We need a benchtop glue dispensing robot for the machine builders we supply. They fit it into their own assembly cells, behind their own guarding, to lay silicone on housings and lids. Their usual complaint is that the robot stands idle while someone swaps parts, so I want two work places: one gets loaded while the other gets its bead. We'd sell about 300 a year. I want to build it for about €2,000, so be careful with anything that needs dear drives or dear tooling.

It should reach 500 mm side to side, 300 mm front to back at each place and 100 mm up and down, at 500 mm/s on the flat and 350 mm/s vertically, and come back to the same spot within 0.1 mm. Parts with their fixture are up to 160 mm wide, 130 mm deep and 10 to 90 mm high, and weigh up to 10 kg per place. The vertical axis has to carry 5 kg, all the glue gear counted. Glue comes in standard 300 ml cartridges: 47 mm outside, 45 inside, 215 to 220 long, M15 x 1.5 spout. People must be able to change one without tools. Needles are Luer lock. It mustn't drip between beads, and stray silicone mustn't jam the machine.

It gets 900 x 750 mm of bench, plugs included, and has to stay under 70 kg. The cells have 230 V and shop air at 5 to 7 bar in 6 mm tube, so whatever holds glue must stand 7 bar. If someone hits stop or the power goes, the needle mustn't sink and the glue must shut off. Many of these benches are antistatic, so we need a way to earth the machine to the bench.

## Design

**What one cycle loads**

A loaded table is 10 kg of work plus about 1.2 kg of table and saddle. The vertical slide carries 5 kg of glue gear and about 1 kg of its own metal: 6 kg, or 59 N that can fall. With the vertical unit's housing and motor, about 10 kg moves sideways. At 7 bar the cartridge pushes its lid off with 0.7 × π/4 × 45² = 1,110 N.

**Two tables under a fixed bridge**

One way is to leave the work still and drive the bridge over it. Beam, posts and head come to nearly 20 kg, so a 60 N drive gives 3 m/s², and the bridge would travel over the place being loaded. I fix the bridge and give each work place its own table. The same 60 N then moves 11.2 kg at about 5 m/s². A table run fully forward has its rear edge about 100 mm ahead of the head.

The tables are 186 × 145 mm, 254 apart. Their outer edges span 440 mm of the 500 mm stroke. The needle hangs 30 mm left of the head's middle, so at the right it stops exactly on the table's edge. It works from 7 to 107 mm above the tables.

**Belts instead of screws**

A ball screw of 10 mm lead turns at 3,000 rev/min for 500 mm/s, where a stepper has little torque left. In line with its motor it also makes the base about 80 mm deeper, which the 750 mm bench can't spare once the mains plug is in. A 20-tooth, 3 mm pitch pulley moves 60 mm a turn, so 500 rev/min is enough, and the table motors hang under the deck. Belts and open-loop steppers also suit the cost aim better than screws and servos.

On X and both Y axes, 1.2 N m over a 9.55 mm pitch radius holds 126 N. I count on half of that at full speed. Each belt run is set to 35 N, which keeps the slack side taut up to 70 N of thrust and puts 70 N on the motor shaft. Each idler's axle is held at both ends in a closed fork, and two jack screws tension it.

**The axis that can fall**

Z has a 1.9 N m motor: 199 N holding and about 95 N at speed, against 59 N of weight. Belt and weight load its shaft with 2 × 55 + 59 = 169 N, too much for many ordinary motors of this size, so it is ordered with a 10 mm shaft rated for 200 N. A spring brake of 2 N m holds 209 N when power goes.

**Guides, and keeping silicone out of them**

X and Y each run on two 12 mm rails, 53 apart, with four blocks. On X the 59 N hangs 114 mm ahead of the rails: 6.7 N m, or 127 N a rail, shared by two blocks. Z uses one 15 mm rail with two blocks 44 apart, at about 100 N each. At that load a second rail isn't worth its cost.

Each Y bed lies under an extruded cover. The saddle's arms pass 1 mm below the cover's skirts and rise outside it to the table, so drips run off beside the guides. X and Z hide behind flat covers, with the carriage ribs passing their edges.

**From cartridge to needle**

Dispensing with timed air alone is cheapest, but silicone keeps oozing after the air is vented. I put a poppet valve at the needle. A 16 mm air cylinder opens it downward with 100 N at 5 bar, against a spring round the gland that pushes it up with 29 N when shut and 43 N when open. As it closes upward, its plug draws about 14 mm³ back.

The cartridge stands in a 52/48 mm aluminium tube between two hand-turned ring nuts. At the thread root the wall is 1.4 mm and the hoop stress 0.7 × 48 / 2.8 = 12 MPa. If the upper nut is undone under pressure, the lid's O-ring leaves the cartridge while about three turns still hold, and the air escapes through two 2 mm vents.

**Frame and processes at 300 a year**

Side beams, cross bars, posts and bridge beam weigh about 15 kg in aluminium. In steel at the same sections they would weigh 44 kg and break the 70 kg limit. Milled from solid, the bridge beam would turn three quarters of its block into chips. Eight extrusion dies serve eleven kinds of long piece: one section makes both side beams, one both posts, one the X and Z covers. Only rail seats, ends and holes are machined.

The beam is a channel open to the rear. Its rear cover, held by eight screws, closes it against twist. Dowels locate posts, beam and Y beds. Saddles, carriage and slide are milled from 6061 plate. Pan, tray, hood, air box and the pendant's holder are laser-cut and folded steel, which needs no dies. Holder and valve parts are turned.

**Power, air and cables**

The drivers take 4 × 1.9 A and the board 1.5 A, about 220 W of a 350 W, 24 V supply. The stop button drops a two-pole relay. One pole cuts the drivers, the other the brake and the solenoid valve, which at rest sends air under the valve's piston and shuts the glue off. The solenoid has unregulated shop air; a regulator that ends at 7 bar feeds the cartridge.

Leads rise inside the left post. A drag chain takes Z's cables and the air tubes to the head; its 28 mm radius needs 56 mm between runs and has 66. Motors, rails, belts, supply, drivers, pendant, cylinder, valve spring and fittings are bought.

**Assembly and service**

The base frame comes first, then the finished Y modules, right post, beam, left post, Z unit, head, air box, pan, electrics tray and the pendant's holder. A Y module lifts off by six M4 screws once table and cover are off, its motor is unplugged and its sensor's wires are taken out of the plug that both tables share. With the mains unplugged, the tray draws out to the rear after four screws; its inner leads stay connected, because they have loops. To change a cartridge, the hand valve vents the holder and the upper nut comes off by hand.

**Check against the brief**

- Strokes 500, 300 and 100 mm: met.
- One place loaded while the other gets its bead: met, the forward table stands about 100 mm clear of the head.
- Work 160 × 130 mm, 10 to 90 mm high: met. The needle reaches 7 to 107 mm above the table.
- Loads and speeds: on paper 60 N gives a full table 5 m/s², and 95 N lifts the 59 N. That assumes half the holding torque at speed, to be checked on the motors' 24 V curves and tested.
- Return within 0.1 mm: to be tested, also in height while parts are swapped on the other table. One microstep is 60/6,400 = 0.009 mm.
- Bench space: met, 816 mm wide over air box and pendant holder, and 643 mm deep with the pendant plugged in, which leaves 107 mm for the mains plug.
- Mass: 63 kg estimated, to be weighed.
- Cartridge, Luer needles, change without tools: met. A 48 mm bore takes the 47 mm cartridge and a 15.5 mm hole its spout, the upper nut follows lengths of 215 to 220 mm, and nut and Luer lock turn by hand.
- 7 bar: the holder tube's 12 MPa is far below the 240 MPa or so at which 6061-T6 yields, and the hose is rated for 8 bar; pressure test to come, valve included.
- 230 V, and air of 5 to 7 bar in 6 mm tube: met by the power supply and the air inlet; at 5 bar the cylinder's 100 N overcomes the spring's 43 N.
- Drips, and silicone kept off the guides: to be tested.
- Needle held and glue shut at stop: the brake does the first and the valve the second; to be tested. How far the needle sinks before the brake grips is still to be worked out, from its closing time and how long the drivers keep their current. A power cut can stop the compressor too, and air alone would then leave the poppet to the glue, which at 7 bar pushes with 0.7 × π/4 × (7² − 4²) = 18 N if it creeps to the outer edge of the seat's cone. The spring, 8 mm shorter than when free, holds it shut with 3.6 × 8 = 29 N.
- Earth to the bench: a lead from the left post, with a clip; its path to earth through the anodised post's bolts is to be measured.
- €2,000: not costed; parts, the eight dies and assembly have to be priced before release.

Trade-offs: the steppers have no encoders, so lost steps go unnoticed until the next homing. After a stop, X and the tables can coast to their rubber buffers. A hand may be in the way, so the drivers need a safety relay that cuts them 0.3 s after the button, once the board has braked them: 0.5/5 = 0.1 s. This need is missed: the model below lacks the relay, which holds up its release. Still to be worked out are the safety level that the stop must reach, how the brake is sure to drop before the drivers lose their current, how the board hears of the stop if the relay takes both of the button's contacts, and where the relay fits on the tray. Two full tables over one cross bar can sag it about 0.35 mm, so the manual has heights taught with the real load. Swapping 10 kg on one table still shifts the other, but only a little. At the front about half of it, 49 N of the 220 N that two full tables weigh, rests on the middle bar, and the needle works halfway from there to the rear one: 0.35 × 49/220 / 2 = 0.04 mm. Stood on the deck, the pendant would clear the moving tool plate by only 3 mm, and fingers can be crushed there. So its holder is a pocket outside the right post, which keeps it 49 mm from the plate at the end of X; in use it belongs in the hand.

design.py (build123d, millimetres) builds the pieces and their assembly, and ends with product, the parts list, where each made piece names the folder of its shop programs. Its other words: bodies: what moves as one, the first standing still; joins: how the copies of a body hold; joints: a tree, each at 0 in the pose drawn; loose: taken away before the rest moves; stops: copies that meet at the end of a range; loops: pins that close a linkage; couples: gears, screws, belts and cables; cables: drawn only; order: each copy with the way it comes from, and how far; show: about six seconds of the product at work; carries: the load of its use; yearly: how many are made in a year; spec: the ratings, loads, sizes and flows of such a product; drives: what moves each axis; tools: tool points with their payload. Part 1 of 5:

FILE: design.py
"""Twin-table benchtop robot that dispenses silicone from a 300 ml cartridge: X 500, two Y of 300, Z 100."""
import math
from collections import defaultdict, namedtuple
from functools import cache

from build123d import *


# ---------------------------------------------------------------- standards
PITCH = {3: 0.5, 4: 0.7, 5: 0.8, 6: 1.0, 8: 1.25}  # ISO 261, coarse
CLEAR = {3: 3.4, 4: 4.5, 5: 5.5, 6: 6.6, 8: 9.0}  # ISO 273, medium
CAP_HEAD = {3: 5.5, 4: 7, 5: 8.5, 6: 10}  # ISO 4762
COUNTERBORE = {3: 6, 4: 8, 5: 10}
CLINCH_HOLE = {3: 4.2, 4: 5.4}  # for self-clinching nuts and standoffs
G18, G18_PITCH, G18_CORE = 9.73, 0.907, 8.8  # ISO 228 G1/8
G14, G14_PITCH, G14_CORE = 13.16, 1.337, 11.8  # ISO 228 G1/4
DOWEL, DOWEL_L, DOWEL_TIGHT, DOWEL_SLIP, DOWEL_PILOT = 4, 12, 3.98, 4.05, 3.8  # ISO 2338
LEAD_IN = 0.4  # chamfer at the mouth of a fit
LOW, HIGH = (Align.CENTER, Align.CENTER, Align.MIN), (Align.CENTER, Align.CENTER, Align.MAX)
RIGHT, LEFT, BACK, FRONT, UP, DOWN = (1, 0, 0), (-1, 0, 0), (0, 1, 0), (0, -1, 0), (0, 0, 1), (0, 0, -1)
BOTH = (-1, 1)

# ---------------------------------------------------------------- base; y = 0 is its lower front face
BASE_W = 650
BASE_D = 566
FOOT_D, FOOT_H = 30, 20
FEET = [(s * 293, y) for s in BOTH for y in (35, BASE_D - 35)]
DECK_Z, DECK_T, DECK_Y = 132, 3, 33
SIDE_T = 4
INNER = BASE_W / 2 - SIDE_T
PAN_T = 2
FLOOR_Z, FRAME_Z = FOOT_H + PAN_T, DECK_Z - DECK_T
CHIN_Z, NOSE_Z, NOSE_R, NOSE_T, SLOPE = 58, 86, 8, 3, 40
NOSE_Y = DECK_Y - (DECK_Z - NOSE_Z) / math.tan(math.radians(SLOPE))
NOSE_SCREWS, NOSE_BOSS = [(28, 120), (2.5, 65)], 9  # y, z
CHANNEL_W, CHANNEL_T, CHANNEL_Y, CHANNEL_MITRE = 38, 8, 22, 15  # the frame's side beams
RUNNER_W, RUNNER_SLOT, RUNNER_LIP = 15, 2.8, 4  # the tray slides in them
BAR_W, BAR_H, BAR_L = 40, 20, 625  # the frame's cross bars
BAR_STEP = BAR_L / 2 - (INNER - CHANNEL_W) + 0.05  # their shoulders fit between the side beams
BAR_YS = (70, 270, 470)
FRAME_SCREWS = [(s * 298, y + k * 10) for s in BOTH for y in BAR_YS for k in BOTH]
DECK_SCREWS = [(s * 308, y) for s in BOTH for y in (45, 210, 375, 545)]
PAN_SCREWS = [(s * 297, y) for s in BOTH for y in (110, 283, 456)]
SIDE_SCREWS = [(y, z) for y in (110, 270, 430) for z in (45, 98)]
PANEL_DROP = 33  # down the slope from the deck's edge to the row of buttons
BUTTON_XS = {"start 1": -129, "reset": 133, "purge": 178, "start 2": 281}
BUTTON_HOLE, STOP_X, STOP_HOLE = 19.2, 223, 16.2
BUTTON_STROKE, STOP_STROKE, ROCKER_TILT = 1.5, 4, 15
ROCKER_X, ROCKER_Z, ROCKER_CUT = -252, 39, (30.2, 22.2)
DSUB_X, DSUB_Z, DSUB_POSTS, DSUB_CUT = 247, 37, 25, (18, 10)  # DE-9
INLET_X, FAN_X, REAR_Z, INLET_CUT, FAN_PITCH = -235, 0, 70, (27.5, 32), 50  # C14 inlet and 60 mm fan
VENT_Y = 40  # cooling air enters under the nose
TRAY_EARTH, PAN_EARTH, FRAME_EARTH, NOSE_EARTH_X, BRIDGE_EARTH = (-190, 505), (-200, 58), (455, 75), -150, (170, 17)  # masked bare
TAG_T, TAG_L, LOCK_WASHER_T = 0.8, 16, 0.5
BENCH_EARTH = (490, 150)  # y, z of the bench lead's tag on the left post
HANK_X, HANK_YS, HANK_H, HANK_TURNS, EARTH_CLIP_AT = -319, (415, 490), 17, 5, (-298, 500)  # that lead lies wound up on the deck

# ---------------------------------------------------------------- electrics on the tray, which draws out to the rear
TRAY_W, TRAY_Y, TRAY_T, TRAY_LIFT, TRAY_LIP = 2 * (INNER - CHANNEL_W - 1), 70, 2, 7, 12
TRAY_LOW, TRAY_Z, REAR_Y = FOOT_H + TRAY_LIFT, FOOT_H + TRAY_LIFT + TRAY_T, BASE_D + TRAY_T
TRAY_SCREWS = [(s * (INNER - CHANNEL_T / 2), z) for s in BOTH for z in (45, 110)]
WIRE_CLIPS, WIRE_CLIP_BORE, WIRE_CLIP_T, WIRE_CLIP_REACH = [(-256, 215), (-256, 350)], 6, 1.2, 11
LOOM_CLIP_X, LOOM_CLIP_BORE = 260, 10  # under the cross bars: the rocker's leads on the left, the panel's on the right
LOOP_X, LOOP_Y, LOOP_Z, SLACK_Y = 272, BAR_YS[-1] + 25, 80, 245  # these turn forward again at LOOP_Y; the motors' cables turn back at SLACK_Y
SUPPLY_AT, SUPPLY_SIZE, SUPPLY_HOLES = (-180, 255), (115, 215, 30), [(s * 25, k * 75) for s in BOTH for k in BOTH]
DRIVER_XS, DRIVER_Y, DRIVER_HOLES = {"X": -195, "Z": -65, "Y1": 65, "Y2": 195}, 420, 112
FILTER_AT, FILTER_HOLES = (-205, 98), 64
FUSES_AT, FUSES_HOLES = (-133, 110), 44
RELAY_AT, RELAY_HOLES = (-70, 110), 46
STRIP_AT, STRIP_HOLES, STRIP_PITCH = (-50, 215), 78, 11
BOARD_AT, BOARD_SIZE, BOARD_T, BOARD_LIFT = (135, 170), (200, 110), 1.6, 12
BOARD_Z = TRAY_LOW + BOARD_LIFT
BOARD_HOLES = [(s * 94, k * 49) for s in BOTH for k in BOTH] + [(0, -36), (0, 36)]
PLUG_ROW, PLUG_PITCH, PLUG_H = 47, 2.5, 10  # JST XH
PLUGS = {  # one for each harness: x, y, and the poles of its circuits. No two have the same number, so none fits another's header
    "power": (-62, -PLUG_ROW, {"supply": 2, "switched": 1, "relay": 2, "fan": 2}),
    "panel": (20, -PLUG_ROW, {"start 1": 2, "reset": 2, "purge": 2, "stop": 4, "start 2": 2}),
    "pendant": (70, -PLUG_ROW, {"pendant": 5}),
    "air box": (-70, PLUG_ROW, {"solenoid": 2, "shot": 2}),
    "bridge": (-31, PLUG_ROW, {"brake": 2, "X home": 3, "Z home": 3}),
    "tables": (10, PLUG_ROW, {"Y1 home": 3, "Y2 home": 3}),
    "drivers": (55, PLUG_ROW, {"X": 4, "Z": 4, "Y1": 4, "Y2": 4})}
POLES = {plug: [name for name, count in circuits.items() for _ in range(count)] for plug, (_, _, circuits) in PLUGS.items()}

# ---------------------------------------------------------------- posts and bridge
POST_W, POST_D, POST_Y, POST_TOP, POST_CAP_T = 30, 96, 510, 489, 3
POST_WALL, POST_END = 5, 11
POST_X = (BASE_W + POST_W) / 2
POST_BOLTS = [(POST_Y + s * 31, z) for s in BOTH for z in (42, 100)]
POST_DOWELS = [(POST_Y, z) for z in (42, 110)]
POST_WAYS, WAY_D, WAY_Z = (POST_Y - 15, POST_Y + 15), 24, 72  # cable ways into the base
POST_CAP_SCREWS = POST_D - POST_END
BRIDGE_Z, BRIDGE_H, BRIDGE_Y = 441, 96, 494  # BRIDGE_Y: the back of the beam's web
BEAM_BACK, BEAM_LIP, BEAM_WALL = 62.5, 24, 6
BEAM_BOLTS = [(s * 39, w) for s in BOTH for w in (-7, -47)]
BEAM_DOWELS = [(s * 43.5, 2) for s in BOTH]
REAR_COVER_T = 1.5
REAR_COVER_SCREWS = [(u, s * (BRIDGE_H - BEAM_WALL) / 2) for u in (-300, -100, 100, 300) for s in BOTH]
BEAM_SLOT_X, BEAM_WAY_Y = -291, 521  # where the chain's cables enter the beam
BEAM_WAYS, BEAM_WAY_D, LEAD_WAY_D = [(BEAM_WAY_Y, BRIDGE_Z + s * 33) for s in BOTH], 16, 8.5  # y, z in the left post
X_SENSOR_WAY = (BRIDGE_Y - 12, BRIDGE_Z + 26)
COVER_W, COVER_T, COVER_SCREWS = 77, 5, 44  # one profile covers X and Z
X_COVER_L, X_COVER_SCREW = 704, 346

# ---------------------------------------------------------------- belt stages
# A stage's own axes: u (x) along it toward the motor, v (y) across, w (z) up from the back of its bed.
SEAT, BED_FLOOR, TROUGH, SHOULDER = 6, 3, 27, 1.5
GAUGE, RAIL_SINK = 53, 4.5  # between twin rails, and the depth of their counterbores
OVERRUN, BUFFER_STROKE = 3, 5  # from each end of travel to the buffer, and the free way beyond; a crash at full speed takes 4
BELT_PITCH, BELT_W, BELT_AT, TEETH = 3, 15, 19, 20  # HTD 3M
PITCH_R = TEETH * BELT_PITCH / math.tau
BELT_BACK, BELT_LAND, BELT_TOOTH = PITCH_R + 0.8, PITCH_R - 0.38, 1.15
GROOVE_D, GROOVE_DEEP = 2, 1.3
MOTOR_W, MOTOR_L, MOTOR_HOLES, MOTOR_PILOT, MOTOR_FLANGE, SHAFT_D, SHAFT_L = 56.4, 56, 47.14, 38.1, 5, 8, 21  # NEMA 23
PILOT_BORE, Z_MOTOR_L, BRAKE_L = MOTOR_PILOT + 0.1, 76, 40
Z_SHAFT_D = 10  # it carries the head's weight as well as the belt's tension
PULLEY_AT, HUB_L, HUB_WALL, FLANGE_D, PULLEY_FACE = 2.3, 7.5, 4.5, 23, 16.4
IDLER_AT, IDLER_L, BEARING, BEARING_PRESS = 10, 18, (5, 11, 5), 0.012  # 685 bearings
IDLER_BORE, IDLER_SHIM, AXLE_FOOT, AXLE_PRESS = 9.5, 1, 6.5, 0.03
BRACKET_L, BRACKET_W, BRACKET_H, BRACKET_SLOTS, JACK_AT, JACK_GAP = 18, 61, 11, 40, 4.5, 5  # idler bracket
FORK_W, FORK_H, FORK_CORNER = 32, 25, 2.8  # the part of it that goes round the idler
FORK_FLOOR, FORK_ROOF = IDLER_AT - IDLER_SHIM - SEAT, IDLER_AT + IDLER_L + IDLER_SHIM - SEAT
KEEL_W, KEEL_H = TROUGH - 0.4, SEAT - BED_FLOOR - 0.3
CLAMP_L, CLAMP_W, CLAMP_LOW, CLAMP_PLATE_T, CLAMP_TOP_SCREWS, BELT_NIP = 40, 14, 5.5, 2, 16, 0.1  # belt clamp
CLAMP_FACE = BELT_BACK - BELT_NIP
CLAMP_BACK = CLAMP_FACE - CLAMP_W
CLAMP_LEDGE, CLAMP_SIDE_SCREWS = BELT_AT - BELT_W / 2 - 0.1, [(s * 15, 9.2) for s in BOTH]
TUNNEL_W, TUNNEL_H = 25, 27.5  # the belt's way through a carriage
CARRIAGE_L, CARRIAGE_TOP, BLOCK_SPAN, BLOCK_GRIP = 84, 30.5, 44, 7
SENSOR_V, SENSOR_GAP, SENSOR_HOLES = -26, 16, 19
FLAG_T, FLAG_L, FLAG_FOOT, FLAG_LOW, FLAG_HIGH, FLAG_SCREWS, FLAG_SCREW_W = 0.8, 20, 15.4, 17, 30, (-31.5, -37.5), 26.5
Y_BUFFER_D, Y_BUFFER_H, Y_BUFFER_FLOOR = 20, 10, 4  # two at each end of a Y bed, on its lips
BUFFER_D, BUFFER_H, BUFFER_STUD = 15, 10, 10  # on X and Z, end on, each on a stem
SHORT_STEM, LONG_STEM, STEM_FLATS, STEM_STUD = 20, 40, 10, 7.5
X_BUFFER_AT, Z_BUFFER_AT = (34, 24), (32, 26)  # v, w on the posts and on Z's end plates

Guide = namedtuple("Guide", "width height pitch top gap block_w block_l steel_l along across deep")
MINI_12 = Guide(12, 8, 25, 13, 3, 27, 34.7, 21.7, 15, 20, 3.5)
MINI_15 = Guide(15, 10, 40, 16, 4, 32, 42.1, 26.7, 20, 25, 4)
Stage = namedtuple("Stage", "travel guide rail_l rails belt motor carriage_l stands clamp")  # stands: the carriage's u as drawn
Y_STAGE = Stage(300, MINI_12, 400, (-GAUGE / 2, GAUGE / 2), 0, 227, CARRIAGE_L, -151, 0)
X_STAGE = Stage(500, MINI_12, 593, (-GAUGE / 2, GAUGE / 2), 0, 294, CARRIAGE_L, 225, 0)
Z_STAGE = Stage(100, MINI_15, 212, (-18,), 11, 90, 102, -10, -10)  # at its lower buffer, which gives 1.5, the needle clears the table by 4

# ---------------------------------------------------------------- Y modules and tables
Y_SPACING, Y_MIDDLE, BED_L, BED_W, BED_LIP = 254, 300, 520, 100, (9, 12)
BED_SCREWS = [(y - Y_MIDDLE, s * 37) for y in BAR_YS for s in BOTH]
BED_SINK_D, BED_GRIP = 7.5, 4  # their heads lie below the guide blocks
BED_DOWELS = [(y - Y_MIDDLE, 0) for y in (BAR_YS[0], BAR_YS[-1])]
BED_DOWEL_PLAY = 2  # along the bed: the front dowel stands in a slot, as the two are in different cross bars
Y_COVER_W, Y_COVER_TOP, Y_SKIRT = 119, 34, 18.5
END_T, END_H, END_WING = 3, 31, 13
END_LOW_SCREW, END_HIGH_SCREW = (45, 8), (54.5, 26)
CHEEK_IN, CHEEK_OUT, CHEEK_TOP, ARM_LOW, ARM_HIGH, LEG_IN, LEG_OUT = 61, 71, 36, 13, 17.5, 41, 48.5
TABLE_W, TABLE_D, TABLE_T = 186, 145, 8
TABLE_SCREWS = [(s * 25, k * (CHEEK_IN + CHEEK_OUT) / 2) for s in BOTH for k in BOTH]
FIXTURE_HOLES = (100, 50)  # four M5 in each table hold the work's fixture
SENSOR_WAY = (Y_STAGE.motor, -35)

# ---------------------------------------------------------------- X carriage and Z unit
RIB_IN, RIB_OUT, RIB_LOW, RIB_TOP, CARRIAGE_W = 39.5, 48.5, 25, 39, 82
HEAD_X, Z_MIDDLE = -X_STAGE.stands, 458
Z_BACK = BRIDGE_Y - RIB_TOP
Z_W, Z_WALL, Z_WALL_H, Z_LOW, Z_HIGH, Z_END_T, Z_END_H = 96, 6, 26, -154, 134, 8, 34
Z_SHOULDER_W = 3
Z_END_SCREWS = [(s * (Z_W - Z_WALL) / 2, w) for s in BOTH for w in (6, 20)]
Z_MOUNT = [(BRIDGE_Z - Z_MIDDLE + s * (RIB_IN + RIB_OUT) / 2, k * 35) for s in BOTH for k in BOTH]
Z_DOWELS = [(BRIDGE_Z - Z_MIDDLE + s * (RIB_IN + RIB_OUT) / 2, Z_STAGE.belt) for s in BOTH]
Z_JACK_PIN = ((DOWEL - Z_STAGE.rail_l) / 2, Z_STAGE.belt + GAUGE / 2)  # Z has one rail: its second jack screw pushes on this pin
SLIDE_TOP, SLIDE_RIB_LOW, SLIDE_RIB_TOP = 33, 27, 41
SLIDE_Z = Z_MIDDLE + Z_STAGE.stands
HOOD_T, HOOD_LOW, HOOD_HIGH, HOOD_LAP = 1.2, 516, 598, 16  # its lower edge clears the chain where that lies on the post's cap
HOOD_D = Z_MOTOR_L + BRAKE_L + 4
HOOD_SCREWS = [(z - Z_MIDDLE, 10) for z in (522, 544)]  # u, w
TUBE_EXIT_Y, TUBE_EXIT_Z, TUBE_EXIT_D = 492, 583, 16

# ---------------------------------------------------------------- drag chain, 15 x 30 inside
CHAIN_PITCH, CHAIN_H, CHAIN_W, CHAIN_WALL = 20, 20, 40, 2.5
CHAIN_LINKS, CHAIN_LYING, CHAIN_R = 35, 15, 28  # 15 never leave the beam; it needs 2 R = 56 between its runs, and has 66
CHAIN_STOP = 2 * math.degrees(math.asin(CHAIN_PITCH / 2 / CHAIN_R))
CHAIN_SLOPE, CHAIN_SWING = 3, 12  # the upper run falls toward the head, whose bracket lets it pivot back so far
CHAIN_X, CHAIN_Y, CHAIN_Z, CHAIN_END = -247, 500, BRIDGE_Z + (BRIDGE_H + CHAIN_H) / 2, (-182, 565)  # its first pivot, and x, z of its last
CHAIN_SCREW, CHAIN_SCREWS = 14, 16  # from the end pivot, and across
CHAIN_TIE, TONGUE_W, TONGUE_T, BUNDLE_H = 5, 25, 2, 5.2  # a tie holds cables and tubes to a tongue of each end bracket
AIR_D, TUBE_LANE, TUBE_STEP = 4, 497, 4.2  # three air tubes side by side, and the y of the middle one
TUBE_CLIP_X, TUBE_CLIP_L, TUBE_CLIP_REACH, TUBE_CLIP_FOOT = -288, 10, 13, 2.5  # a clip holds them on the beam, under the hood's way
ARCH_X, ARCH_Z = -X_STAGE.travel / 2 - OVERRUN - BUFFER_STROKE - Z_W / 2 - 7, 560  # they come down steeply, left of the hood's way
SHELF_X, SHELF_Z = CHAIN_END[0] - CHAIN_SCREW, CHAIN_END[1] - CHAIN_H / 2
SHELF_T, SHELF_W, SHELF_DROP, SHELF_SCREWS = 2, 18, 36, [(3, -16), (3, -29)]

# ---------------------------------------------------------------- tool plate; x from its middle, z from the bench
PLATE_W, PLATE_T, PLATE_LOW, PLATE_HIGH = 110, 8, 304, 505
PLATE_Y = Z_BACK - SLIDE_RIB_TOP - PLATE_T
PLATE_EDGE, PLATE_SINK = 47, 4.5
PLATE_SCREWS = [(s * PLATE_EDGE, z) for s in BOTH for z in (445, 487)]
PLATE_DOWELS = [(s * PLATE_EDGE, 468) for s in BOTH]
PLATE_GRID = [(x, z) for x in (-50, -20, -10, 10, 20) for z in (310, 320, 330, 340)]
PLATE_SPARE = [(s * x, z) for s in BOTH for x, zs in ((32, (310, 350, 390)), (34, (340, 370, 400)), (PLATE_EDGE, (422, 433, 456, 477))) for z in zs]
TOOL_OUT = 40  # holder and valve stand so far before the plate
TOOL_Y = PLATE_Y - TOOL_OUT
Clamp = namedtuple("Clamp", "x z bore width screws front screw_l")
HOLDER_CLAMP = Clamp(14, 499.5, 32, 83, 68, 28, 70)
VALVE_CLAMP = Clamp(-30, 330, 22, 55, 40, 23, 65)
CLAMP_H, CLAMP_SLIT, CLAMP_SINK = 15, 1, 5.5

# ---------------------------------------------------------------- cartridge holder
HOLDER_X = HEAD_X + HOLDER_CLAMP.x
TUBE_D, TUBE_BORE, TUBE_L, TUBE_Z, TUBE_PITCH, TUBE_THREAD = 52, 48, 223, 520, 1, 20
CAP_D, CAP_H, CAP_FLOOR, CAP_HOLE, CAP_RELIEF = 65, 22, 3, HOLDER_CLAMP.bore + 0.1, 4
FLUTES, FLUTE_D, FLUTE_DEEP = 12, 12, 1.5
CAP_VENTS, CAP_VENT_D = 2, 2  # undone under pressure, the lid unseals and the air leaves here while three turns still hold
RIM_D, RIM_T = 50.4, 3  # flanges of seat and lid
NECK_L, SPIGOT_H = 37, 9
CARTRIDGE_D, CARTRIDGE_BORE, CARTRIDGE_L, SPOUT, SPOUT_L = 47, 45, 220, 15, 14  # 300 ml; on one of 215 the cap goes 5 further down
SPOUT_BORE, MOUTH_Z = SPOUT + 0.5, SPIGOT_H + CARTRIDGE_L  # the cartridge drops in, and stands 6 out of the tube
LID_BOSS_D, LID_BOSS_H, LID_TIP_D, PLUG_D, PLUG_L = HOLDER_CLAMP.bore, 11, 18, 44.7, 16
CIRCLIP_T, CIRCLIP_GROOVE, CIRCLIP_EDGE, CIRCLIP_Z = 1.5, (30.3, 1.6), 2.6, RIM_T + CAP_FLOOR + 0.2  # DIN 471 32; it keeps the lid in its cap
LID_PORT_Z, LID_PORT_H = TUBE_Z + MOUTH_Z + RIM_T + LID_BOSS_H, 10.5
RING_CORD, RING_AT, RING_GROOVE = 3.5, -5, (39.8, 4.6)  # greased; squeezed 26%, and 11% once the cartridge has swollen to the tube
SPOUT_RING_CORD, SPOUT_RING_RECESS = 2.5, (22, 2)  # under the cartridge's shoulder
HOSE_D, HOSE_BORE, HOSE_LOW, HOSE_HIGH, CLIP_ZS = 14, 10, 384, 473, (395, 464)
TAIL_D, BARB_D = 10.3, 11  # the hose is stretched over them

# ---------------------------------------------------------------- suck-back valve; heights from the body's lower shoulder
VALVE_X, VALVE_Z = HEAD_X + VALVE_CLAMP.x, 314
VALVE_L, VALVE_FLANGE_D, VALVE_FLANGE_T, PORT_Z = 95, 40, 6, 52
VALVE_THREAD, VALVE_SPIGOT, CHAMBER_D, CHAMBER_TOP = 18, 12, 8, 60  # M18 x 1
PACKING_D, PACKING_L, PACKING_Z, GLAND, GLAND_L, GLAND_HEAD = 9, 8, 77, 10, 11, 3.5  # M10 x 1
NOZZLE_D, NOZZLE_L, NOZZLE_NECK_D, NOZZLE_END, LUER_Z = 23, 36, 12, -46, -47
NOZZLE_RING_CORD, NOZZLE_LEDGE = 1.5, -VALVE_SPIGOT - 1.2  # an O-ring lies between the ledge and the body's end
SEAT_D, SEAT_T, SEAT_BORE, SUCK_D, SUCK_END = 14, 5, 6, 10, -33
SEAT_PLAY, SEAT_RING_CORD, SEAT_RING_RECESS = 0.05, 1.5, (12, 1.1)  # the seat isn't clamped: an O-ring in the body's end seals it and holds it down
ROD_D, ROD_LOW, ROD_HIGH, ROD_THREAD, STROKE = 4, -21, 116, 11, 4
ROD_TIP, ROD_RELIEF, ROD_CONE = 3, (2.3, 1), 1.5  # its M3 tip passes freely through the O-ring, which the cone then opens
ROD_RING_CORD, ROD_RING_RECESS = 1.5, (6.5, 2)
POPPET_D, POPPET_L, POPPET_TOP, POPPET_PLUG, POPPET_THREAD = 8, 11, -15.5, SEAT_BORE - 0.06, 6.5
PILLAR_D, PILLAR_L, PILLAR_STUD, PILLARS = 8, 48, 7, [(10, -10), (-10, 10)]
Flats = namedtuple("Flats", "d across zs")  # for a spanner
NOZZLE_FLATS = Flats(NOZZLE_D, 21, (-NOZZLE_L, 15 - NOZZLE_L))
POPPET_FLATS, PILLAR_FLATS = Flats(POPPET_D, 7, (-POPPET_L, 4 - POPPET_L)), Flats(PILLAR_D, 7, (0, 6))
CYLINDER_W, CYLINDER_L, CYLINDER_PORTS = 29, 30, (10, 24)
CYLINDER_STROKE = 5  # the coupling is set so that the poppet seats with 1 of it to spare
COUPLING_Z, COUPLING_L, NEEDLE_TIP = 110, 15, -91
SPRING_D, SPRING_WIRE, SPRING_PLATE_D, SPRING_PLATE_T = 17.5, 1.5, 18, 1  # it holds the valve shut without air: 22 long when free, 3.6 N/mm

# ---------------------------------------------------------------- air box; from its lower front corner at the post
BOX_W, BOX_H, BOX_T, BOX_Y, BOX_Z = 76, 204, 1.5, 455, 284
BOX_D = 100
BOX_MID, GAUGE_Z, SHOT_Z, REGULATOR_Z, REGULATOR_Y = -39, 152, 103, 55, 26
BOX_OUTLETS = [(-17, 20), (-45, 20), (-45, 45)]
BOX_INLET, BOX_SOCKET, SHOP_AIR_D = (-22, 55), (-52, 72), 6
BOX_SCREWS = [(POST_Y - BOX_Y + s * 28, z) for s in BOTH for z in (20, 176)]
BOX_WAY = (31, 190)  # y, z
LID_TAB, LID_SCREWS = 16, [(-67, y) for y in (12, 88)]
SOLENOID_Y, SOLENOID_Z = 66, 95
SOLENOID_STUDS = [(SOLENOID_Y + 9, SOLENOID_Z + s * 8) for s in BOTH]
HAND_VALVE_AT, HAND_VALVE_TILT, HAND_VALVE_L = (-295, TOOL_Y, 796), 48, 46


# ================================================================ features
def facing(point, way, x=None):
    """A place at point, with its z along way."""
    return Location(Plane(point, x_dir=x or (BACK if abs(way[0]) == 1 else RIGHT), z_dir=way))


def bore(d, depth):
    Cylinder(d / 2, depth, align=HIGH, mode=Mode.SUBTRACT)


def blind_thread(m, depth):
    bore(m, depth)
    bore(m - PITCH[m], depth + 3 * PITCH[m])


def fit_bore(d, depth):
    bore(d, depth)
    Cone(d / 2 - LEAD_IN, d / 2 + LEAD_IN, 2 * LEAD_IN, align=HIGH, mode=Mode.SUBTRACT)


def blind_dowel_hole(depth):
    fit_bore(DOWEL_TIGHT, depth)
    bore(DOWEL_PILOT, depth + 1)


def counterbore(m, depth, sink):
    bore(CLEAR[m], depth)
    bore(COUNTERBORE[m], sink)


def countersink(m, depth):
    rim = round(1.12 * m + 0.04, 1)  # ISO 10642
    bore(CLEAR[m], depth)
    Cone(0, rim, rim, align=HIGH, mode=Mode.SUBTRACT)


def slab(xs, ys, zs, mode=Mode.ADD):
    """A box between two x, two y and two z."""
    with Locations((sum(xs) / 2, sum(ys) / 2, sum(zs) / 2)):
        Box(*(abs(b - a) for a, b in (xs, ys, zs)), mode=mode)


def rod(d, low, high, mode=Mode.ADD):
    with Locations((0, 0, low)):
        Cylinder(d / 2, high - low, align=LOW, mode=mode)


def hexagon(flats, low, high, mode=Mode.ADD):
    with BuildPart() as prism:
        with BuildSketch(Plane.XY.offset(low)):
            RegularPolygon(flats / 2, 6, major_radius=False)
        extrude(amount=high - low)
    add(prism.part, mode=mode)


def spanner_flats(d, across, zs):
    for s in BOTH:
        slab(about(d), (s * across / 2, s * d), zs, Mode.SUBTRACT)


def turned(*outline):
    """Adds the outline of (diameter, z), turned about z."""
    with BuildPart() as ring:
        with BuildSketch(Plane.XZ):
            Polygon(*[(d / 2, z) for d, z in outline], align=None)
        revolve(axis=Axis.Z)
    add(ring.part)


def patch(xs, ys, mode=Mode.ADD):
    """A rectangle of a sketch, between two x and two y."""
    with Locations((sum(xs) / 2, sum(ys) / 2)):
        Rectangle(abs(xs[1] - xs[0]), abs(ys[1] - ys[0]), mode=mode)


def about(size, middle=0):
    return middle - size / 2, middle + size / 2


def flange(corner, outward, upward, span, reach, t, ears=0):
    """Adds a square bend of inside radius t and its flange. corner: the middle of the sharp outer edge. Ears widen it past the bend."""
    with BuildPart() as bent:
        with BuildSketch(Plane.YZ):
            with Locations((-2 * t, 2 * t)):
                Circle(2 * t)
                Circle(t, mode=Mode.SUBTRACT)
            patch((-2 * t, 0), (0, 2 * t), Mode.INTERSECT)
        extrude(amount=span / 2, both=True)
        slab(about(span + 2 * ears), (-t, 0), (2 * t, reach))
    add(Location(Plane(corner, x_dir=Vector(outward).cross(Vector(upward)), z_dir=upward)) * bent.part)


# ================================================================ base
def on_panel(x):
    a = math.radians(SLOPE)
    return Location((x, DECK_Y - PANEL_DROP * math.cos(a), DECK_Z - PANEL_DROP * math.sin(a)), (SLOPE, 0, 0))


def side_beam_section(side):
    with BuildSketch(Plane.XZ) as section:
        patch((0, -side * CHANNEL_W), (FLOOR_Z, FRAME_Z))
        patch((-side * CHANNEL_T, -side * CHANNEL_W), (FLOOR_Z + CHANNEL_T, FRAME_Z - CHANNEL_T), Mode.SUBTRACT)
        patch((0, -side * (CHANNEL_W + RUNNER_W)), (FLOOR_Z, TRAY_LOW))
        patch(about(2 * RUNNER_LIP, -side * CHANNEL_W), (TRAY_LOW + RUNNER_SLOT, TRAY_LOW + RUNNER_SLOT + RUNNER_LIP))
    return section.sketch


def side_beam(side):  # x = 0 is its outer face
    def own(points, z):
        return [(x - side * INNER, y, z) for x, y in points if x * side > 0]

    with BuildPart() as beam:
        extrude(side_beam_section(side), amount=BASE_D, dir=BACK)
        mitre = math.radians(CHANNEL_MITRE)
        split(bisect_by=Plane((0, CHANNEL_Y, (FLOOR_Z + FRAME_Z) / 2), z_dir=(0, math.cos(mitre), -math.sin(mitre))))
        with Locations(*own(FRAME_SCREWS, FRAME_Z)):
            countersink(6, CHANNEL_T)
        with Locations(*own(DECK_SCREWS, FRAME_Z), *own(PAN_SCREWS, FLOOR_Z + CHANNEL_T)):
            bore(4, CHANNEL_T)
        with Locations(*own(FEET, FLOOR_Z + CHANNEL_T)):
            bore(8, CHANNEL_T)
        for d, points in ((4, SIDE_SCREWS + [FRAME_EARTH]), (6, POST_BOLTS), (WAY_D + 1, [(y, WAY_Z) for y in POST_WAYS])):
            with Locations(*[facing((0, y, z), (side, 0, 0)) for y, z in points]):
                bore(d, CHANNEL_T)
        with Locations(*[facing((0, y, z), (side, 0, 0)) for y, z in POST_DOWELS]):
            fit_bore(DOWEL_SLIP, CHANNEL_T)
        with Locations(*[facing((x - side * INNER, BASE_D, z), BACK) for x, z in TRAY_SCREWS if x * side > 0]):
            blind_thread(4, 10)
    return beam.part


def make_left_side_beam():
    return side_beam(-1)


def make_right_side_beam():
    with BuildPart() as beam:
        mirror(side_beam(-1), about=Plane.YZ)
    return beam.part


def make_cross_bar():  # z = 0 is its top
    with BuildPart() as bar:
        Box(BAR_L, BAR_W, BAR_H, align=HIGH)
        for s in BOTH:
            slab((s * BAR_L / 2, s * (BAR_L / 2 - BAR_STEP)), about(BAR_W), (-CHANNEL_T, 0), Mode.SUBTRACT)
        with Locations(*[(x, y - BAR_YS[0]) for x, y in FRAME_SCREWS if abs(y - BAR_YS[0]) < BAR_W]):
            bore(6, BAR_H)
        with Locations(*[(s * Y_SPACING / 2 + v, 0) for s in BOTH for _, v in BED_SCREWS[:2]]):
            blind_thread(4, 11)
        with Locations(*pair((0, 0), Y_SPACING)):
            blind_dowel_hole(DOWEL_L - BED_FLOOR - DECK_T)
        with Locations(*[facing((s * LOOM_CLIP_X, 0, -BAR_H), DOWN) for s in BOTH]):
            blind_thread(4, 9)
    return bar.part


def make_deck():
    with BuildPart() as deck:
        with BuildSketch():
            patch(about(2 * INNER - 0.4), (DECK_Y + 0.2, BASE_D))
            with Locations(*DECK_SCREWS, *[(s * Y_SPACING / 2 + v, Y_MIDDLE + u) for s in BOTH for u, v in BED_SCREWS + BED_DOWELS]):
                Circle(CLEAR[4] / 2, mode=Mode.SUBTRACT)
            with Locations(*[(s * Y_SPACING / 2, Y_MIDDLE + Y_STAGE.motor - 3) for s in BOTH]):
                RectangleRounded(84, 68, 3, mode=Mode.SUBTRACT)  # for the Y motors and the sensors' leads
        extrude(amount=DECK_T)
        with Locations(*[(x, y, DECK_T) for x, y in DECK_SCREWS]):
            countersink(4, DECK_T)
    return deck.part


def make_side_plate():
    with BuildPart() as plate:
        with BuildSketch(Plane.YZ) as outline:
            Polygon((0, FOOT_H), (BASE_D, FOOT_H), (BASE_D, DECK_Z), (DECK_Y, DECK_Z), (NOSE_Y, NOSE_Z), (0, CHIN_Z), align=None)
            fillet(outline.vertices().sort_by(Axis.X)[0], NOSE_R)
            fillet(outline.vertices().group_by(Axis.Y)[0], 2 * PAN_T)
            for d, points in ((CLEAR[4], SIDE_SCREWS + NOSE_SCREWS + POST_DOWELS), (CLEAR[6], POST_BOLTS), (WAY_D + 1, [(y, WAY_Z) for y in POST_WAYS])):
                with Locations(*points):
                    Circle(d / 2, mode=Mode.SUBTRACT)
        extrude(amount=SIDE_T / 2, both=True)
    return plate.part


def nose_section():
    corners = [(60, 40), (60, DECK_Z + (60 - DECK_Y) * math.tan(math.radians(SLOPE))), (NOSE_Y, NOSE_Z), (-NOSE_Y / 2, CHIN_Z - (NOSE_Z - CHIN_Z) / 2)]
    with BuildSketch(Plane.YZ) as section:
        Polygon(*corners, align=None)
        fillet(section.vertices().sort_by(Axis.X)[0], NOSE_R)
        offset(amount=-NOSE_T, mode=Mode.SUBTRACT)
        patch((NOSE_Y, DECK_Y), (CHIN_Z, DECK_Z), Mode.INTERSECT)
        with Locations(*NOSE_SCREWS):
            Circle(NOSE_BOSS / 2)  # screw bosses
        y, z = NOSE_SCREWS[0]
        patch((y, y + NOSE_BOSS / 2), about(NOSE_BOSS, z))  # a flat for the earth tag
    return section.sketch


def nose_earth():
    y, z = NOSE_SCREWS[0]
    return facing((NOSE_EARTH_X, y + NOSE_BOSS / 2, z), BACK, DOWN)


def make_nose_panel():
    with BuildPart() as nose:
        extrude(nose_section(), amount=INNER, both=True)
        with Locations(*[on_panel(x) for x in BUTTON_XS.values()]):
            bore(BUTTON_HOLE, NOSE_T)
        with Locations(on_panel(STOP_X)):
            bore(STOP_HOLE, NOSE_T)
        with Locations(*[facing((s * INNER, y, z), (s, 0, 0)) for s in BOTH for y, z in NOSE_SCREWS]):
            blind_thread(4, 10)
        with Locations(nose_earth()):
            blind_thread(4, 6.5)
    return nose.part


def make_pan():  # z = 0 is its underside
    with BuildPart() as pan:
        width = 2 * INNER - 0.6
        slab(about(width), (2 * PAN_T, BASE_D), (0, PAN_T))
        flange((0, 0, 0), FRONT, UP, width, CHIN_Z - FOOT_H - 0.3, PAN_T)
        for d, points in ((CLEAR[8], FEET), (CLEAR[4], PAN_SCREWS), (4, [PAN_EARTH])):
            with Locations(*[(x, y, PAN_T) for x, y in points]):
                bore(d, PAN_T)
        with BuildSketch():
            with Locations((0, VENT_Y)), GridLocations(14, 0, 20, 1):
                SlotOverall(36, 4, rotation=90)
        extrude(amount=PAN_T, mode=Mode.SUBTRACT)
        with BuildSketch(Plane.XZ):
            with Locations((ROCKER_X, ROCKER_Z - FOOT_H)):
                Rectangle(*ROCKER_CUT)
            with Locations((DSUB_X, DSUB_Z - FOOT_H)):
                RectangleRounded(*DSUB_CUT, 2.5)
                with GridLocations(DSUB_POSTS, 0, 2, 1):
                    Circle(1.6)
        extrude(amount=-PAN_T, mode=Mode.SUBTRACT)
    return pan.part


def pair(at, span):
    return [(at[0] + s * span / 2, at[1]) for s in BOTH]


def shifted(points, by):
    return [(x + by[0], y + by[1]) for x, y in points]


def unit_screws():
    drivers = [p for x in DRIVER_XS.values() for p in pair((x, DRIVER_Y), DRIVER_HOLES)]
    return drivers + pair(FILTER_AT, FILTER_HOLES) + pair(FUSES_AT, FUSES_HOLES) + pair(RELAY_AT, RELAY_HOLES) + pair(STRIP_AT, STRIP_HOLES)


def make_tray():  # a drawer whose back is the base's rear wall; z = 0 is its underside
    t, folded = TRAY_T, TRAY_W - 4 * RUNNER_LIP
    with BuildPart() as tray:
        with BuildSketch():
            patch(about(TRAY_W), (TRAY_Y + 2 * t, REAR_Y - 2 * t))
            for d, points in ((CLEAR[4], shifted(SUPPLY_HOLES, SUPPLY_AT)), (CLINCH_HOLE[3], shifted(BOARD_HOLES, BOARD_AT)),
                              (CLINCH_HOLE[4], unit_screws() + WIRE_CLIPS), (4, [TRAY_EARTH])):
                with Locations(*points):
                    Circle(d / 2, mode=Mode.SUBTRACT)
        extrude(amount=t)
        flange((0, TRAY_Y, 0), FRONT, UP, folded, TRAY_LIP, t)
        flange((0, REAR_Y, 0), BACK, UP, folded, DECK_Z - TRAY_LOW - 0.5, t, ears=(BASE_W - 1 - folded) / 2)
        with BuildSketch(Plane.XZ.offset(-REAR_Y)):
            with Locations(*shifted(TRAY_SCREWS, (0, -TRAY_LOW))):
                Circle(CLEAR[5] / 2)
            with Locations((INLET_X, REAR_Z - TRAY_LOW)):
                RectangleRounded(*INLET_CUT, 2)
            with Locations((FAN_X, REAR_Z - TRAY_LOW)):
                with GridLocations(FAN_PITCH, FAN_PITCH, 2, 2):
                    Circle(CLEAR[4] / 2)
                for z in range(-21, 22, 7):
                    with Locations((0, z)):
                        SlotOverall(2 * round(math.sqrt(28**2 - z**2)), 4)
        extrude(amount=t, mode=Mode.SUBTRACT)
    return tray.part


def make_motion_board():
    with BuildPart() as board:
        with BuildSketch():
            Rectangle(*BOARD_SIZE)
            with Locations(*BOARD_HOLES):
                Circle(1.6, mode=Mode.SUBTRACT)
        extrude(amount=BOARD_T)
    return board.part


def idler_u(stage):
    return -stage.rail_l / 2 - JACK_GAP - BRACKET_L / 2


def reach(stage):
    """Where the carriage's end meets its buffer."""
    return (stage.travel + stage.carriage_l) / 2 + OVERRUN


def rail_holes(stage):
    count = int((stage.rail_l - 10) // stage.guide.pitch) + 1
    return [((k - (count - 1) / 2) * stage.guide.pitch, v) for v in stage.rails for k in range(count)]


def motor_holes(stage):
    return [(stage.motor + s * MOTOR_HOLES / 2, stage.belt + k * MOTOR_HOLES / 2) for s in BOTH for k in BOTH]


def bracket_holes(stage):
    return [(idler_u(stage), stage.belt + s * BRACKET_SLOTS / 2) for s in BOTH]


def sensor_u(stage):
    return reach(stage) + SENSOR_GAP


def sensor_holes(stage):
    return [(sensor_u(stage), SENSOR_V + s * SENSOR_HOLES / 2) for s in BOTH]


def y_buffer_holes():
    return [(s * (reach(Y_STAGE) + Y_BUFFER_D / 2), k * (BED_W - BED_LIP[0]) / 2) for k in BOTH for s in BOTH]


def blocks(stage):
    return [(s * BLOCK_SPAN / 2, v) for v in stage.rails for s in BOTH]


def block_holes(stage):
    return [(u + s * stage.guide.along / 2, v + k * stage.guide.across / 2) for u, v in blocks(stage) for s in BOTH for k in BOTH]


def drill_bed(stage):
    """The holes for rails, sensor, motor and idler bracket."""
    for d, points in ((3, rail_holes(stage) + sensor_holes(stage)), (4, motor_holes(stage) + bracket_holes(stage))):
        with Locations(*[(u, v, SEAT) for u, v in points]):
            bore(d, SEAT)
    with Locations(facing((stage.motor, stage.belt, 0), DOWN)):
        fit_bore(PILOT_BORE, SEAT)


def jack_vs(stage):
    return about(GAUGE, stage.belt)


def wheel_notches(stage):
    """Where pulley and idler stand along the carriage when it has squeezed a buffer, if they reach it."""
    us = (wheel - math.copysign(stage.travel / 2 + OVERRUN + BUFFER_STROKE, wheel) for wheel in (stage.motor, idler_u(stage)))
    return [u for u in us if abs(u) < (stage.carriage_l + TUNNEL_W) / 2]


def machine_carriage(stage, top):
    """The belt's tunnel, and the holes for guide blocks, belt clamp and flag."""
    under, end = SEAT + stage.guide.top, stage.carriage_l / 2
    slab(about(stage.carriage_l), about(TUNNEL_W, stage.belt), (under, TUNNEL_H), Mode.SUBTRACT)
    for u in wheel_notches(stage):
        slab((u, math.copysign(stage.carriage_l, u)), about(TUNNEL_W, stage.belt), (under, top), Mode.SUBTRACT)
        with Locations((u, stage.belt)):
            rod(TUNNEL_W, under, top, Mode.SUBTRACT)
    with Locations(*[(u, v, top) for u, v in block_holes(stage)]):
        counterbore(3, top - under, top - under - BLOCK_GRIP)
    with Locations(*[(u, v, top) for u, v in pair((stage.clamp, stage.belt), CLAMP_TOP_SCREWS)]):
        countersink(3, top - TUNNEL_H)
    with Locations(*[facing((end, v, FLAG_SCREW_W), RIGHT) for v in FLAG_SCREWS]):
        blind_thread(3, 6)


def bracket_slots():
    with BuildSketch() as slots:
        with GridLocations(0, BRACKET_SLOTS, 1, 2):
            SlotCenterToCenter(6, 4.8)
    return slots.sketch


def fork_window():
    with BuildSketch(Plane.YZ) as window:
        with Locations((0, (FORK_FLOOR + FORK_ROOF) / 2)):
            RectangleRounded(TUNNEL_W, FORK_ROOF - FORK_FLOOR, FORK_CORNER)
    return window.sketch


def make_idler_bracket():  # a closed fork that carries both ends of the axle; z = 0 lies on the rails' seats, its keel runs in the trough
    with BuildPart() as bracket:
        Box(BRACKET_L, BRACKET_W, BRACKET_H, align=LOW)
        Box(BRACKET_L, FORK_W, FORK_H, align=LOW)
        Box(BRACKET_L, KEEL_W, KEEL_H, align=HIGH)
        extrude(fork_window(), amount=BRACKET_L / 2, both=True, mode=Mode.SUBTRACT)
        extrude(bracket_slots(), amount=BRACKET_H, mode=Mode.SUBTRACT)
        Hole(BEARING[0] / 2)
        with Locations(facing((0, 0, -KEEL_H), DOWN)):
            fit_bore(AXLE_FOOT, KEEL_H + FORK_FLOOR)
        with Locations(*[facing((-BRACKET_L / 2, v, JACK_AT), LEFT) for v in about(GAUGE)]):
            bore(4, BRACKET_L)  # a jack screw on each side of the belt; they push on the rails' ends
    return bracket.part


def make_idler_axle():  # its foot is pressed in until the bearings' inner rings and the shim stand against the fork's roof
    d, foot, low, top = BEARING[0], AXLE_FOOT + AXLE_PRESS, SEAT - KEEL_H - IDLER_AT + 0.2, SEAT + FORK_H - IDLER_AT
    tip = d - 0.02
    with BuildPart() as axle:
        turned((0, low), (foot, low), (foot, -0.8), (foot - 0.3, 0), (d, 0), (d, IDLER_L), (tip, IDLER_L + IDLER_SHIM), (tip, top - 0.3), (tip - 0.6, top), (0, top))
    return axle.part


def make_idler_spacer():  # between the inner rings
    with BuildPart() as spacer:
        rod(6.8, 0, IDLER_L - 2 * BEARING[2])
        Hole(BEARING[0] / 2 + 0.05)
    return spacer.part


def clamp_grooves():
    return [k * BELT_PITCH for k in range(-6, 7)]


def make_belt_clamp():  # the plate is drawn onto the ledge, and presses six or seven teeth of each end of the belt into their grooves
    with BuildPart() as clamp:
        slab(about(CLAMP_L), (CLAMP_BACK, BELT_LAND), (CLAMP_LOW, TUNNEL_H))
        slab(about(CLAMP_L), (CLAMP_BACK, CLAMP_FACE), (CLAMP_LOW, CLAMP_LEDGE))
        with BuildSketch():
            with Locations(*[(u, BELT_LAND + 1) for u in clamp_grooves()]):
                SlotOverall(2 * GROOVE_DEEP + 2, GROOVE_D, rotation=90)  # HTD 3M
        extrude(amount=TUNNEL_H, mode=Mode.SUBTRACT)
        with Locations(*[(u, v, TUNNEL_H) for u, v in pair((0, 0), CLAMP_TOP_SCREWS)]):
            blind_thread(3, 8)
        with Locations(*[facing((u, CLAMP_FACE, w), BACK) for u, w in CLAMP_SIDE_SCREWS]):
            bore(CLEAR[3], CLAMP_W)
    return clamp.part


def make_clamp_plate():
    with BuildPart() as plate:
        with BuildSketch(Plane.XZ) as outline:
            patch(about(CLAMP_L), (CLAMP_LOW, TUNNEL_H - 0.5))
            fillet(outline.vertices(), 1.5)
            with Locations(*CLAMP_SIDE_SCREWS):
                Circle(3 / 2, mode=Mode.SUBTRACT)  # M3
        extrude(amount=-CLAMP_PLATE_T)
    return plate.part


def make_home_flag():  # x = 0 lies on the carriage's end
    edge = SENSOR_V + FLAG_T / 2
    with BuildPart() as flag:
        slab((0, FLAG_T), (edge - FLAG_FOOT, edge - 2 * FLAG_T), (FLAG_LOW, FLAG_HIGH))
        flange((0, edge, (FLAG_LOW + FLAG_HIGH) / 2), BACK, RIGHT, FLAG_HIGH - FLAG_LOW, FLAG_L, FLAG_T)
        with Locations(*[facing((FLAG_T, v, FLAG_SCREW_W), RIGHT) for v in FLAG_SCREWS]):
            bore(CLEAR[3], FLAG_T)
    return flag.part


def buffer_stem(length):  # z = 0 is its shoulder
    with BuildPart() as stem:
        turned((0, -STEM_STUD), (3, -STEM_STUD), (4, 0.5 - STEM_STUD), (4, -1.5), (3, -1.5), (3, 0), (0, 0))
        hexagon(STEM_FLATS, 0, length)
        with Locations((0, 0, length)):
            blind_thread(4, BUFFER_STUD + 1.5)
    return stem.part


def make_short_buffer_stem():
    return buffer_stem(SHORT_STEM)


def make_long_buffer_stem():
    return buffer_stem(LONG_STEM)


# ================================================================ Y modules
def bed_floor(stage, width, stock):
    """Part of a section: the rails' seats with their machining stock, and the belt's trough."""
    patch(about(width), (0, SEAT + stock))
    patch(about(TROUGH, stage.belt), (BED_FLOOR, SEAT + stock), Mode.SUBTRACT)


def shoulder_v(stage):
    v = stage.rails[-1]
    return v + math.copysign(stage.guide.width / 2, v)


def y_bed_section(stock=0):
    with BuildSketch(Plane.YZ) as section:
        bed_floor(Y_STAGE, BED_W, stock)
        patch((shoulder_v(Y_STAGE) - stock, BED_W / 2), (0, SEAT + SHOULDER))
        for s in BOTH:
            patch((s * BED_W / 2, s * (BED_W / 2 - BED_LIP[0])), (0, BED_LIP[1]))
    return section.sketch


def bed_dowel_slot():
    with BuildSketch() as slot:
        with Locations(BED_DOWELS[0]):
            SlotCenterToCenter(BED_DOWEL_PLAY, DOWEL_SLIP)
    return slot.sketch


def make_y_bed():
    with BuildPart() as bed:
        extrude(y_bed_section(), amount=BED_L / 2, both=True)
        drill_bed(Y_STAGE)
        with Locations(*[(u, v, SEAT + SHOULDER) for u, v in BED_SCREWS]):
            bore(CLEAR[4], SEAT + SHOULDER)
            bore(BED_SINK_D, SEAT + SHOULDER - BED_GRIP)
        with Locations(facing((*BED_DOWELS[1], 0), DOWN)):
            fit_bore(DOWEL_SLIP, BED_FLOOR)
        extrude(bed_dowel_slot(), amount=BED_FLOOR, mode=Mode.SUBTRACT)
        chamfer(bed.edges(Select.LAST).group_by(Axis.Z)[0], LEAD_IN)
        with Locations(*[(u, v, BED_LIP[1]) for u, v in y_buffer_holes()]):
            bore(4, BED_LIP[1])
        with Locations((*SENSOR_WAY, SEAT)):
            bore(LEAD_WAY_D, SEAT)
        with Locations(*[facing((s * BED_L / 2, k * END_LOW_SCREW[0], END_LOW_SCREW[1]), (s, 0, 0)) for s in BOTH for k in BOTH]):
            blind_thread(4, 9)
    return bed.part


def y_cover_section():
    edge, top, boss = Y_COVER_W / 2, Y_COVER_TOP, END_HIGH_SCREW[1] - 3.5
    with BuildSketch(Plane.YZ) as section:
        Polygon((0, top - 2.3), (edge - 10, top - 2.3), (edge - 8.5, top - 4), (edge - 8.5, boss), (edge - 2, boss), (edge - 2, Y_SKIRT),
                (edge, Y_SKIRT), (edge, top - 6), (edge - 9, top), (0, top), align=None)
        fillet([v for v in section.vertices() if v.X > 0 and v.Y == top or (v.X, v.Y) == (edge, top - 6)], 5)
        mirror(about=Plane.YZ)
    return section.sketch

def make_y_cover():
    with BuildPart() as cover:
        extrude(y_cover_section(), amount=BED_L / 2, both=True)
        with Locations(*[facing((s * BED_L / 2, k * END_HIGH_SCREW[0], END_HIGH_SCREW[1]), (s, 0, 0)) for s in BOTH for k in BOTH]):
            blind_thread(3, 8)
    return cover.part


def make_y_end_plate():
    with BuildPart() as plate:
        with BuildSketch(Plane.YZ) as outline:
            patch(about(BED_W), (0, END_H))
            patch(about(Y_COVER_W), (END_WING, END_H))
            chamfer(outline.vertices().group_by(Axis.Y)[-1], 3)
            fillet(outline.vertices().group_by(Axis.Y)[1], 4)
            for m, (v, w) in ((4, END_LOW_SCREW), (3, END_HIGH_SCREW)):
                with Locations((-v, w), (v, w)):
                    Circle(CLEAR[m] / 2, mode=Mode.SUBTRACT)
        extrude(amount=END_T / 2, both=True)
    return plate.part


def make_y_saddle():  # it dips under the cover's skirts, so that drips miss the guides
    under = SEAT + MINI_12.top
    with BuildPart() as saddle:
        with BuildSketch(Plane.YZ):
            Polygon((0, under), (LEG_IN, under), (LEG_IN, ARM_LOW), (CHEEK_OUT, ARM_LOW), (CHEEK_OUT, CHEEK_TOP), (CHEEK_IN, CHEEK_TOP),
                    (CHEEK_IN, ARM_HIGH), (LEG_OUT, ARM_HIGH), (LEG_OUT, CARRIAGE_TOP), (0, CARRIAGE_TOP), align=None)
            mirror(about=Plane.YZ)
        extrude(amount=CARRIAGE_L / 2, both=True)
        machine_carriage(Y_STAGE, CARRIAGE_TOP)
        with Locations(*[(u, v, CHEEK_TOP) for u, v in TABLE_SCREWS]):
            blind_thread(5, 10)
    return saddle.part


def make_table():
    with BuildPart() as table:
        with BuildSketch():
            RectangleRounded(TABLE_D, TABLE_W, 3)
        extrude(amount=TABLE_T)
        with Locations(*[(u, v, TABLE_T) for u, v in TABLE_SCREWS]):
            countersink(5, TABLE_T)
        with Locations((0, 0, TABLE_T)), GridLocations(*FIXTURE_HOLES, 2, 2):
            bore(5, TABLE_T)
    return table.part


# ================================================================ posts and bridge
def post_section():
    with BuildSketch(Plane.XY.offset(FOOT_H)) as section:
        RectangleRounded(POST_W, POST_D, 1.5)
        RectangleRounded(POST_W - 2 * POST_WALL, POST_D - 2 * POST_END, 1, mode=Mode.SUBTRACT)
    return section.sketch


def at_beam_end(points):
    """y, z on a post, for each v, w of the beam."""
    return [(BRIDGE_Y - w, BRIDGE_Z - v) for v, w in points]


def post(side):
    """The post at that side: bolts go in through holes in its outer wall, and bear on its inner wall."""
    def inner(points):
        return [facing((-side * POST_W / 2, y - POST_Y, z), (-side, 0, 0)) for y, z in points]

    def outer(points):
        return [facing((side * POST_W / 2, y - POST_Y, z), (side, 0, 0)) for y, z in points]

    bolts = POST_BOLTS + at_beam_end(BEAM_BOLTS)
    with BuildPart() as column:
        extrude(post_section(), amount=POST_TOP - FOOT_H)
        holes = [(CLEAR[6], inner(bolts)), (11, outer(bolts))]
        if side < 0:  # cable ways and the air box's screws
            holes += [(WAY_D, inner([(y, WAY_Z) for y in POST_WAYS])),
                      (BEAM_WAY_D, inner(BEAM_WAYS)),
                      (LEAD_WAY_D, inner([X_SENSOR_WAY]) + outer(shifted([BOX_WAY], (BOX_Y, BOX_Z)))),
                      (4, outer(shifted(BOX_SCREWS, (BOX_Y, BOX_Z)) + [BENCH_EARTH]))]
        else:  # a key reaches the X belt's jack screws
            jacks = [(BRIDGE_Y - SEAT - JACK_AT, BRIDGE_Z + v) for v in X_STAGE.rails]
            holes += [(CLEAR[5], inner(jacks) + outer(jacks)),
                      (4, outer(shifted(POCKET_SCREWS, POCKET_AT)))]  # the pendant's holder
        for d, places in holes:
            with Locations(*places):
                bore(d, POST_WALL)
        with Locations(*inner(POST_DOWELS + at_beam_end(BEAM_DOWELS))):
            fit_bore(DOWEL_TIGHT, POST_WALL)
        with Locations(*inner(at_beam_end([X_BUFFER_AT]))):
            blind_thread(4, STEM_STUD + 1.5)
        with Locations(*[(0, s * POST_CAP_SCREWS / 2, POST_TOP) for s in BOTH]):
            blind_thread(3, 7)
        with Locations(*[facing((side * (X_COVER_SCREW - POST_X), -POST_D / 2, BRIDGE_Z + s * COVER_SCREWS / 2), FRONT) for s in BOTH]):
            blind_thread(3, 6)
    return column.part


def make_left_post():
    return post(-1)


def make_right_post():
    return post(1)


def make_post_cap():
    with BuildPart() as cap:
        with BuildSketch():
            RectangleRounded(POST_W, POST_D, 1.5)
        extrude(amount=POST_CAP_T)
        with Locations(*[(0, s * POST_CAP_SCREWS / 2, POST_CAP_T) for s in BOTH]):
            countersink(3, POST_CAP_T)
    return cap.part


def beam_section(stock=0):
    with BuildSketch(Plane.YZ) as section:
        bed_floor(X_STAGE, BRIDGE_H, stock)
        patch((shoulder_v(X_STAGE) - stock, BRIDGE_H / 2), (0, SEAT + SHOULDER))
        for s in BOTH:
            patch((s * BRIDGE_H / 2, s * (BRIDGE_H / 2 - BEAM_WALL)), (-BEAM_BACK, BEAM_LIP))
        with Locations(*BEAM_BOLTS):
            RectangleRounded(12, 14.5, 2)  # screw bosses
    return section.sketch


def beam_slot():
    with BuildSketch(Plane.XZ.offset(BRIDGE_H / 2)) as slot:
        with Locations((-BEAM_SLOT_X, BRIDGE_Y - BEAM_WAY_Y)):
            SlotOverall(50, 22)
    return slot.sketch


def make_bridge_beam():
    with BuildPart() as beam:
        extrude(beam_section(), amount=BASE_W / 2, both=True)
        drill_bed(X_STAGE)
        with Locations((*sensor_holes(X_STAGE)[0], SEAT)):
            blind_thread(3, SEAT)  # it ends in a screw boss
        with Locations((*BRIDGE_EARTH, SEAT)):
            bore(4, SEAT)
        extrude(beam_slot(), amount=-BEAM_WALL, mode=Mode.SUBTRACT)
        with Locations(*[facing((s * BASE_W / 2, v, w), (s, 0, 0)) for s in BOTH for v, w in BEAM_BOLTS]):
            blind_thread(6, 17)
        with Locations(*[facing((s * BASE_W / 2, v, w), (s, 0, 0)) for s in BOTH for v, w in BEAM_DOWELS]):
            depth = DOWEL_L - POST_WALL + 2
            fit_bore(DOWEL_SLIP, depth)
            with Locations((0, 0, -depth)):
                Cone(0, DOWEL_PILOT / 2, 0.3 * DOWEL_PILOT, align=HIGH, mode=Mode.SUBTRACT)  # the drill's point
        with Locations(facing((-TUBE_CLIP_X, -BRIDGE_H / 2, BRIDGE_Y - TUBE_LANE + TUBE_CLIP_REACH), FRONT)):
            bore(3, BEAM_WALL)
        with Locations(*[facing((u, v, -BEAM_BACK), DOWN) for u, v in REAR_COVER_SCREWS]):
            blind_thread(3, 6)
        with Locations(*[facing((CHAIN_SCREW - CHAIN_X, -BRIDGE_H / 2, BRIDGE_Y - CHAIN_Y + s * CHAIN_SCREWS / 2), FRONT) for s in BOTH]):
            blind_thread(3, 6)
    return beam.part


def make_bridge_rear_cover():
    with BuildPart() as cover:
        with BuildSketch():
            RectangleRounded(BASE_W - 1, BRIDGE_H, 1.5)
            with Locations(*REAR_COVER_SCREWS):
                Circle(CLEAR[3] / 2, mode=Mode.SUBTRACT)
            with Locations((X_STAGE.motor - 10, 0)), GridLocations(0, 9, 1, 6):
                SlotOverall(50, 4, mode=Mode.SUBTRACT)
        extrude(amount=-REAR_COVER_T)
    return cover.part


def cover_section():
    edge = COVER_W / 2
    with BuildSketch(Plane.YZ) as section:
        with BuildLine():
            Polyline((edge - 9, COVER_T), (0, COVER_T), (0, 2), (16, 2), (18, 0), (edge, 0), (edge, 1.5))
            TangentArc((edge - 9, COVER_T), (edge, 1.5), tangent=(1, 0))
        make_face()
        mirror(about=Plane.YZ)
    return section.sketch


def cover_screws(span):
    return [(s * span / 2, k * COVER_SCREWS / 2, COVER_T) for s in BOTH for k in BOTH]


def front_cover(length, span):
    with BuildPart() as cover:
        extrude(cover_section(), amount=length / 2, both=True)
        with Locations(*cover_screws(span)):
            countersink(3, COVER_T)
    return cover.part


def make_x_cover():
    return front_cover(X_COVER_L, 2 * X_COVER_SCREW)


def ribbed_carriage(stage, top, rib_out, rib_low, rib_top):
    """A plate on the guide blocks, with two ribs that pass the edges of the cover."""
    slab(about(stage.carriage_l), about(CARRIAGE_W), (SEAT + stage.guide.top, top))
    for s in BOTH:
        slab(about(stage.carriage_l), (s * RIB_IN, s * rib_out), (rib_low, rib_top))
    machine_carriage(stage, top)


def make_x_carriage():
    def on_ribs(points):
        return [(v, BRIDGE_Z - Z_MIDDLE - u, RIB_TOP) for u, v in points]

    with BuildPart() as carriage:
        ribbed_carriage(X_STAGE, CARRIAGE_TOP, RIB_OUT, RIB_LOW, RIB_TOP)
        with Locations(*on_ribs(Z_MOUNT)):
            blind_thread(4, 8)
        with Locations(*on_ribs(Z_DOWELS)):
            blind_dowel_hole(DOWEL_L - BED_FLOOR)
    return carriage.part


# ================================================================ Z unit
def z_housing_section(stock=0):
    with BuildSketch(Plane.YZ) as section:
        bed_floor(Z_STAGE, Z_W, stock)
        patch((shoulder_v(Z_STAGE) - Z_SHOULDER_W, shoulder_v(Z_STAGE) + stock), (0, SEAT + SHOULDER))
        for s in BOTH:
            patch((s * Z_W / 2, s * (Z_W / 2 - Z_WALL)), (0, Z_WALL_H))
    return section.sketch
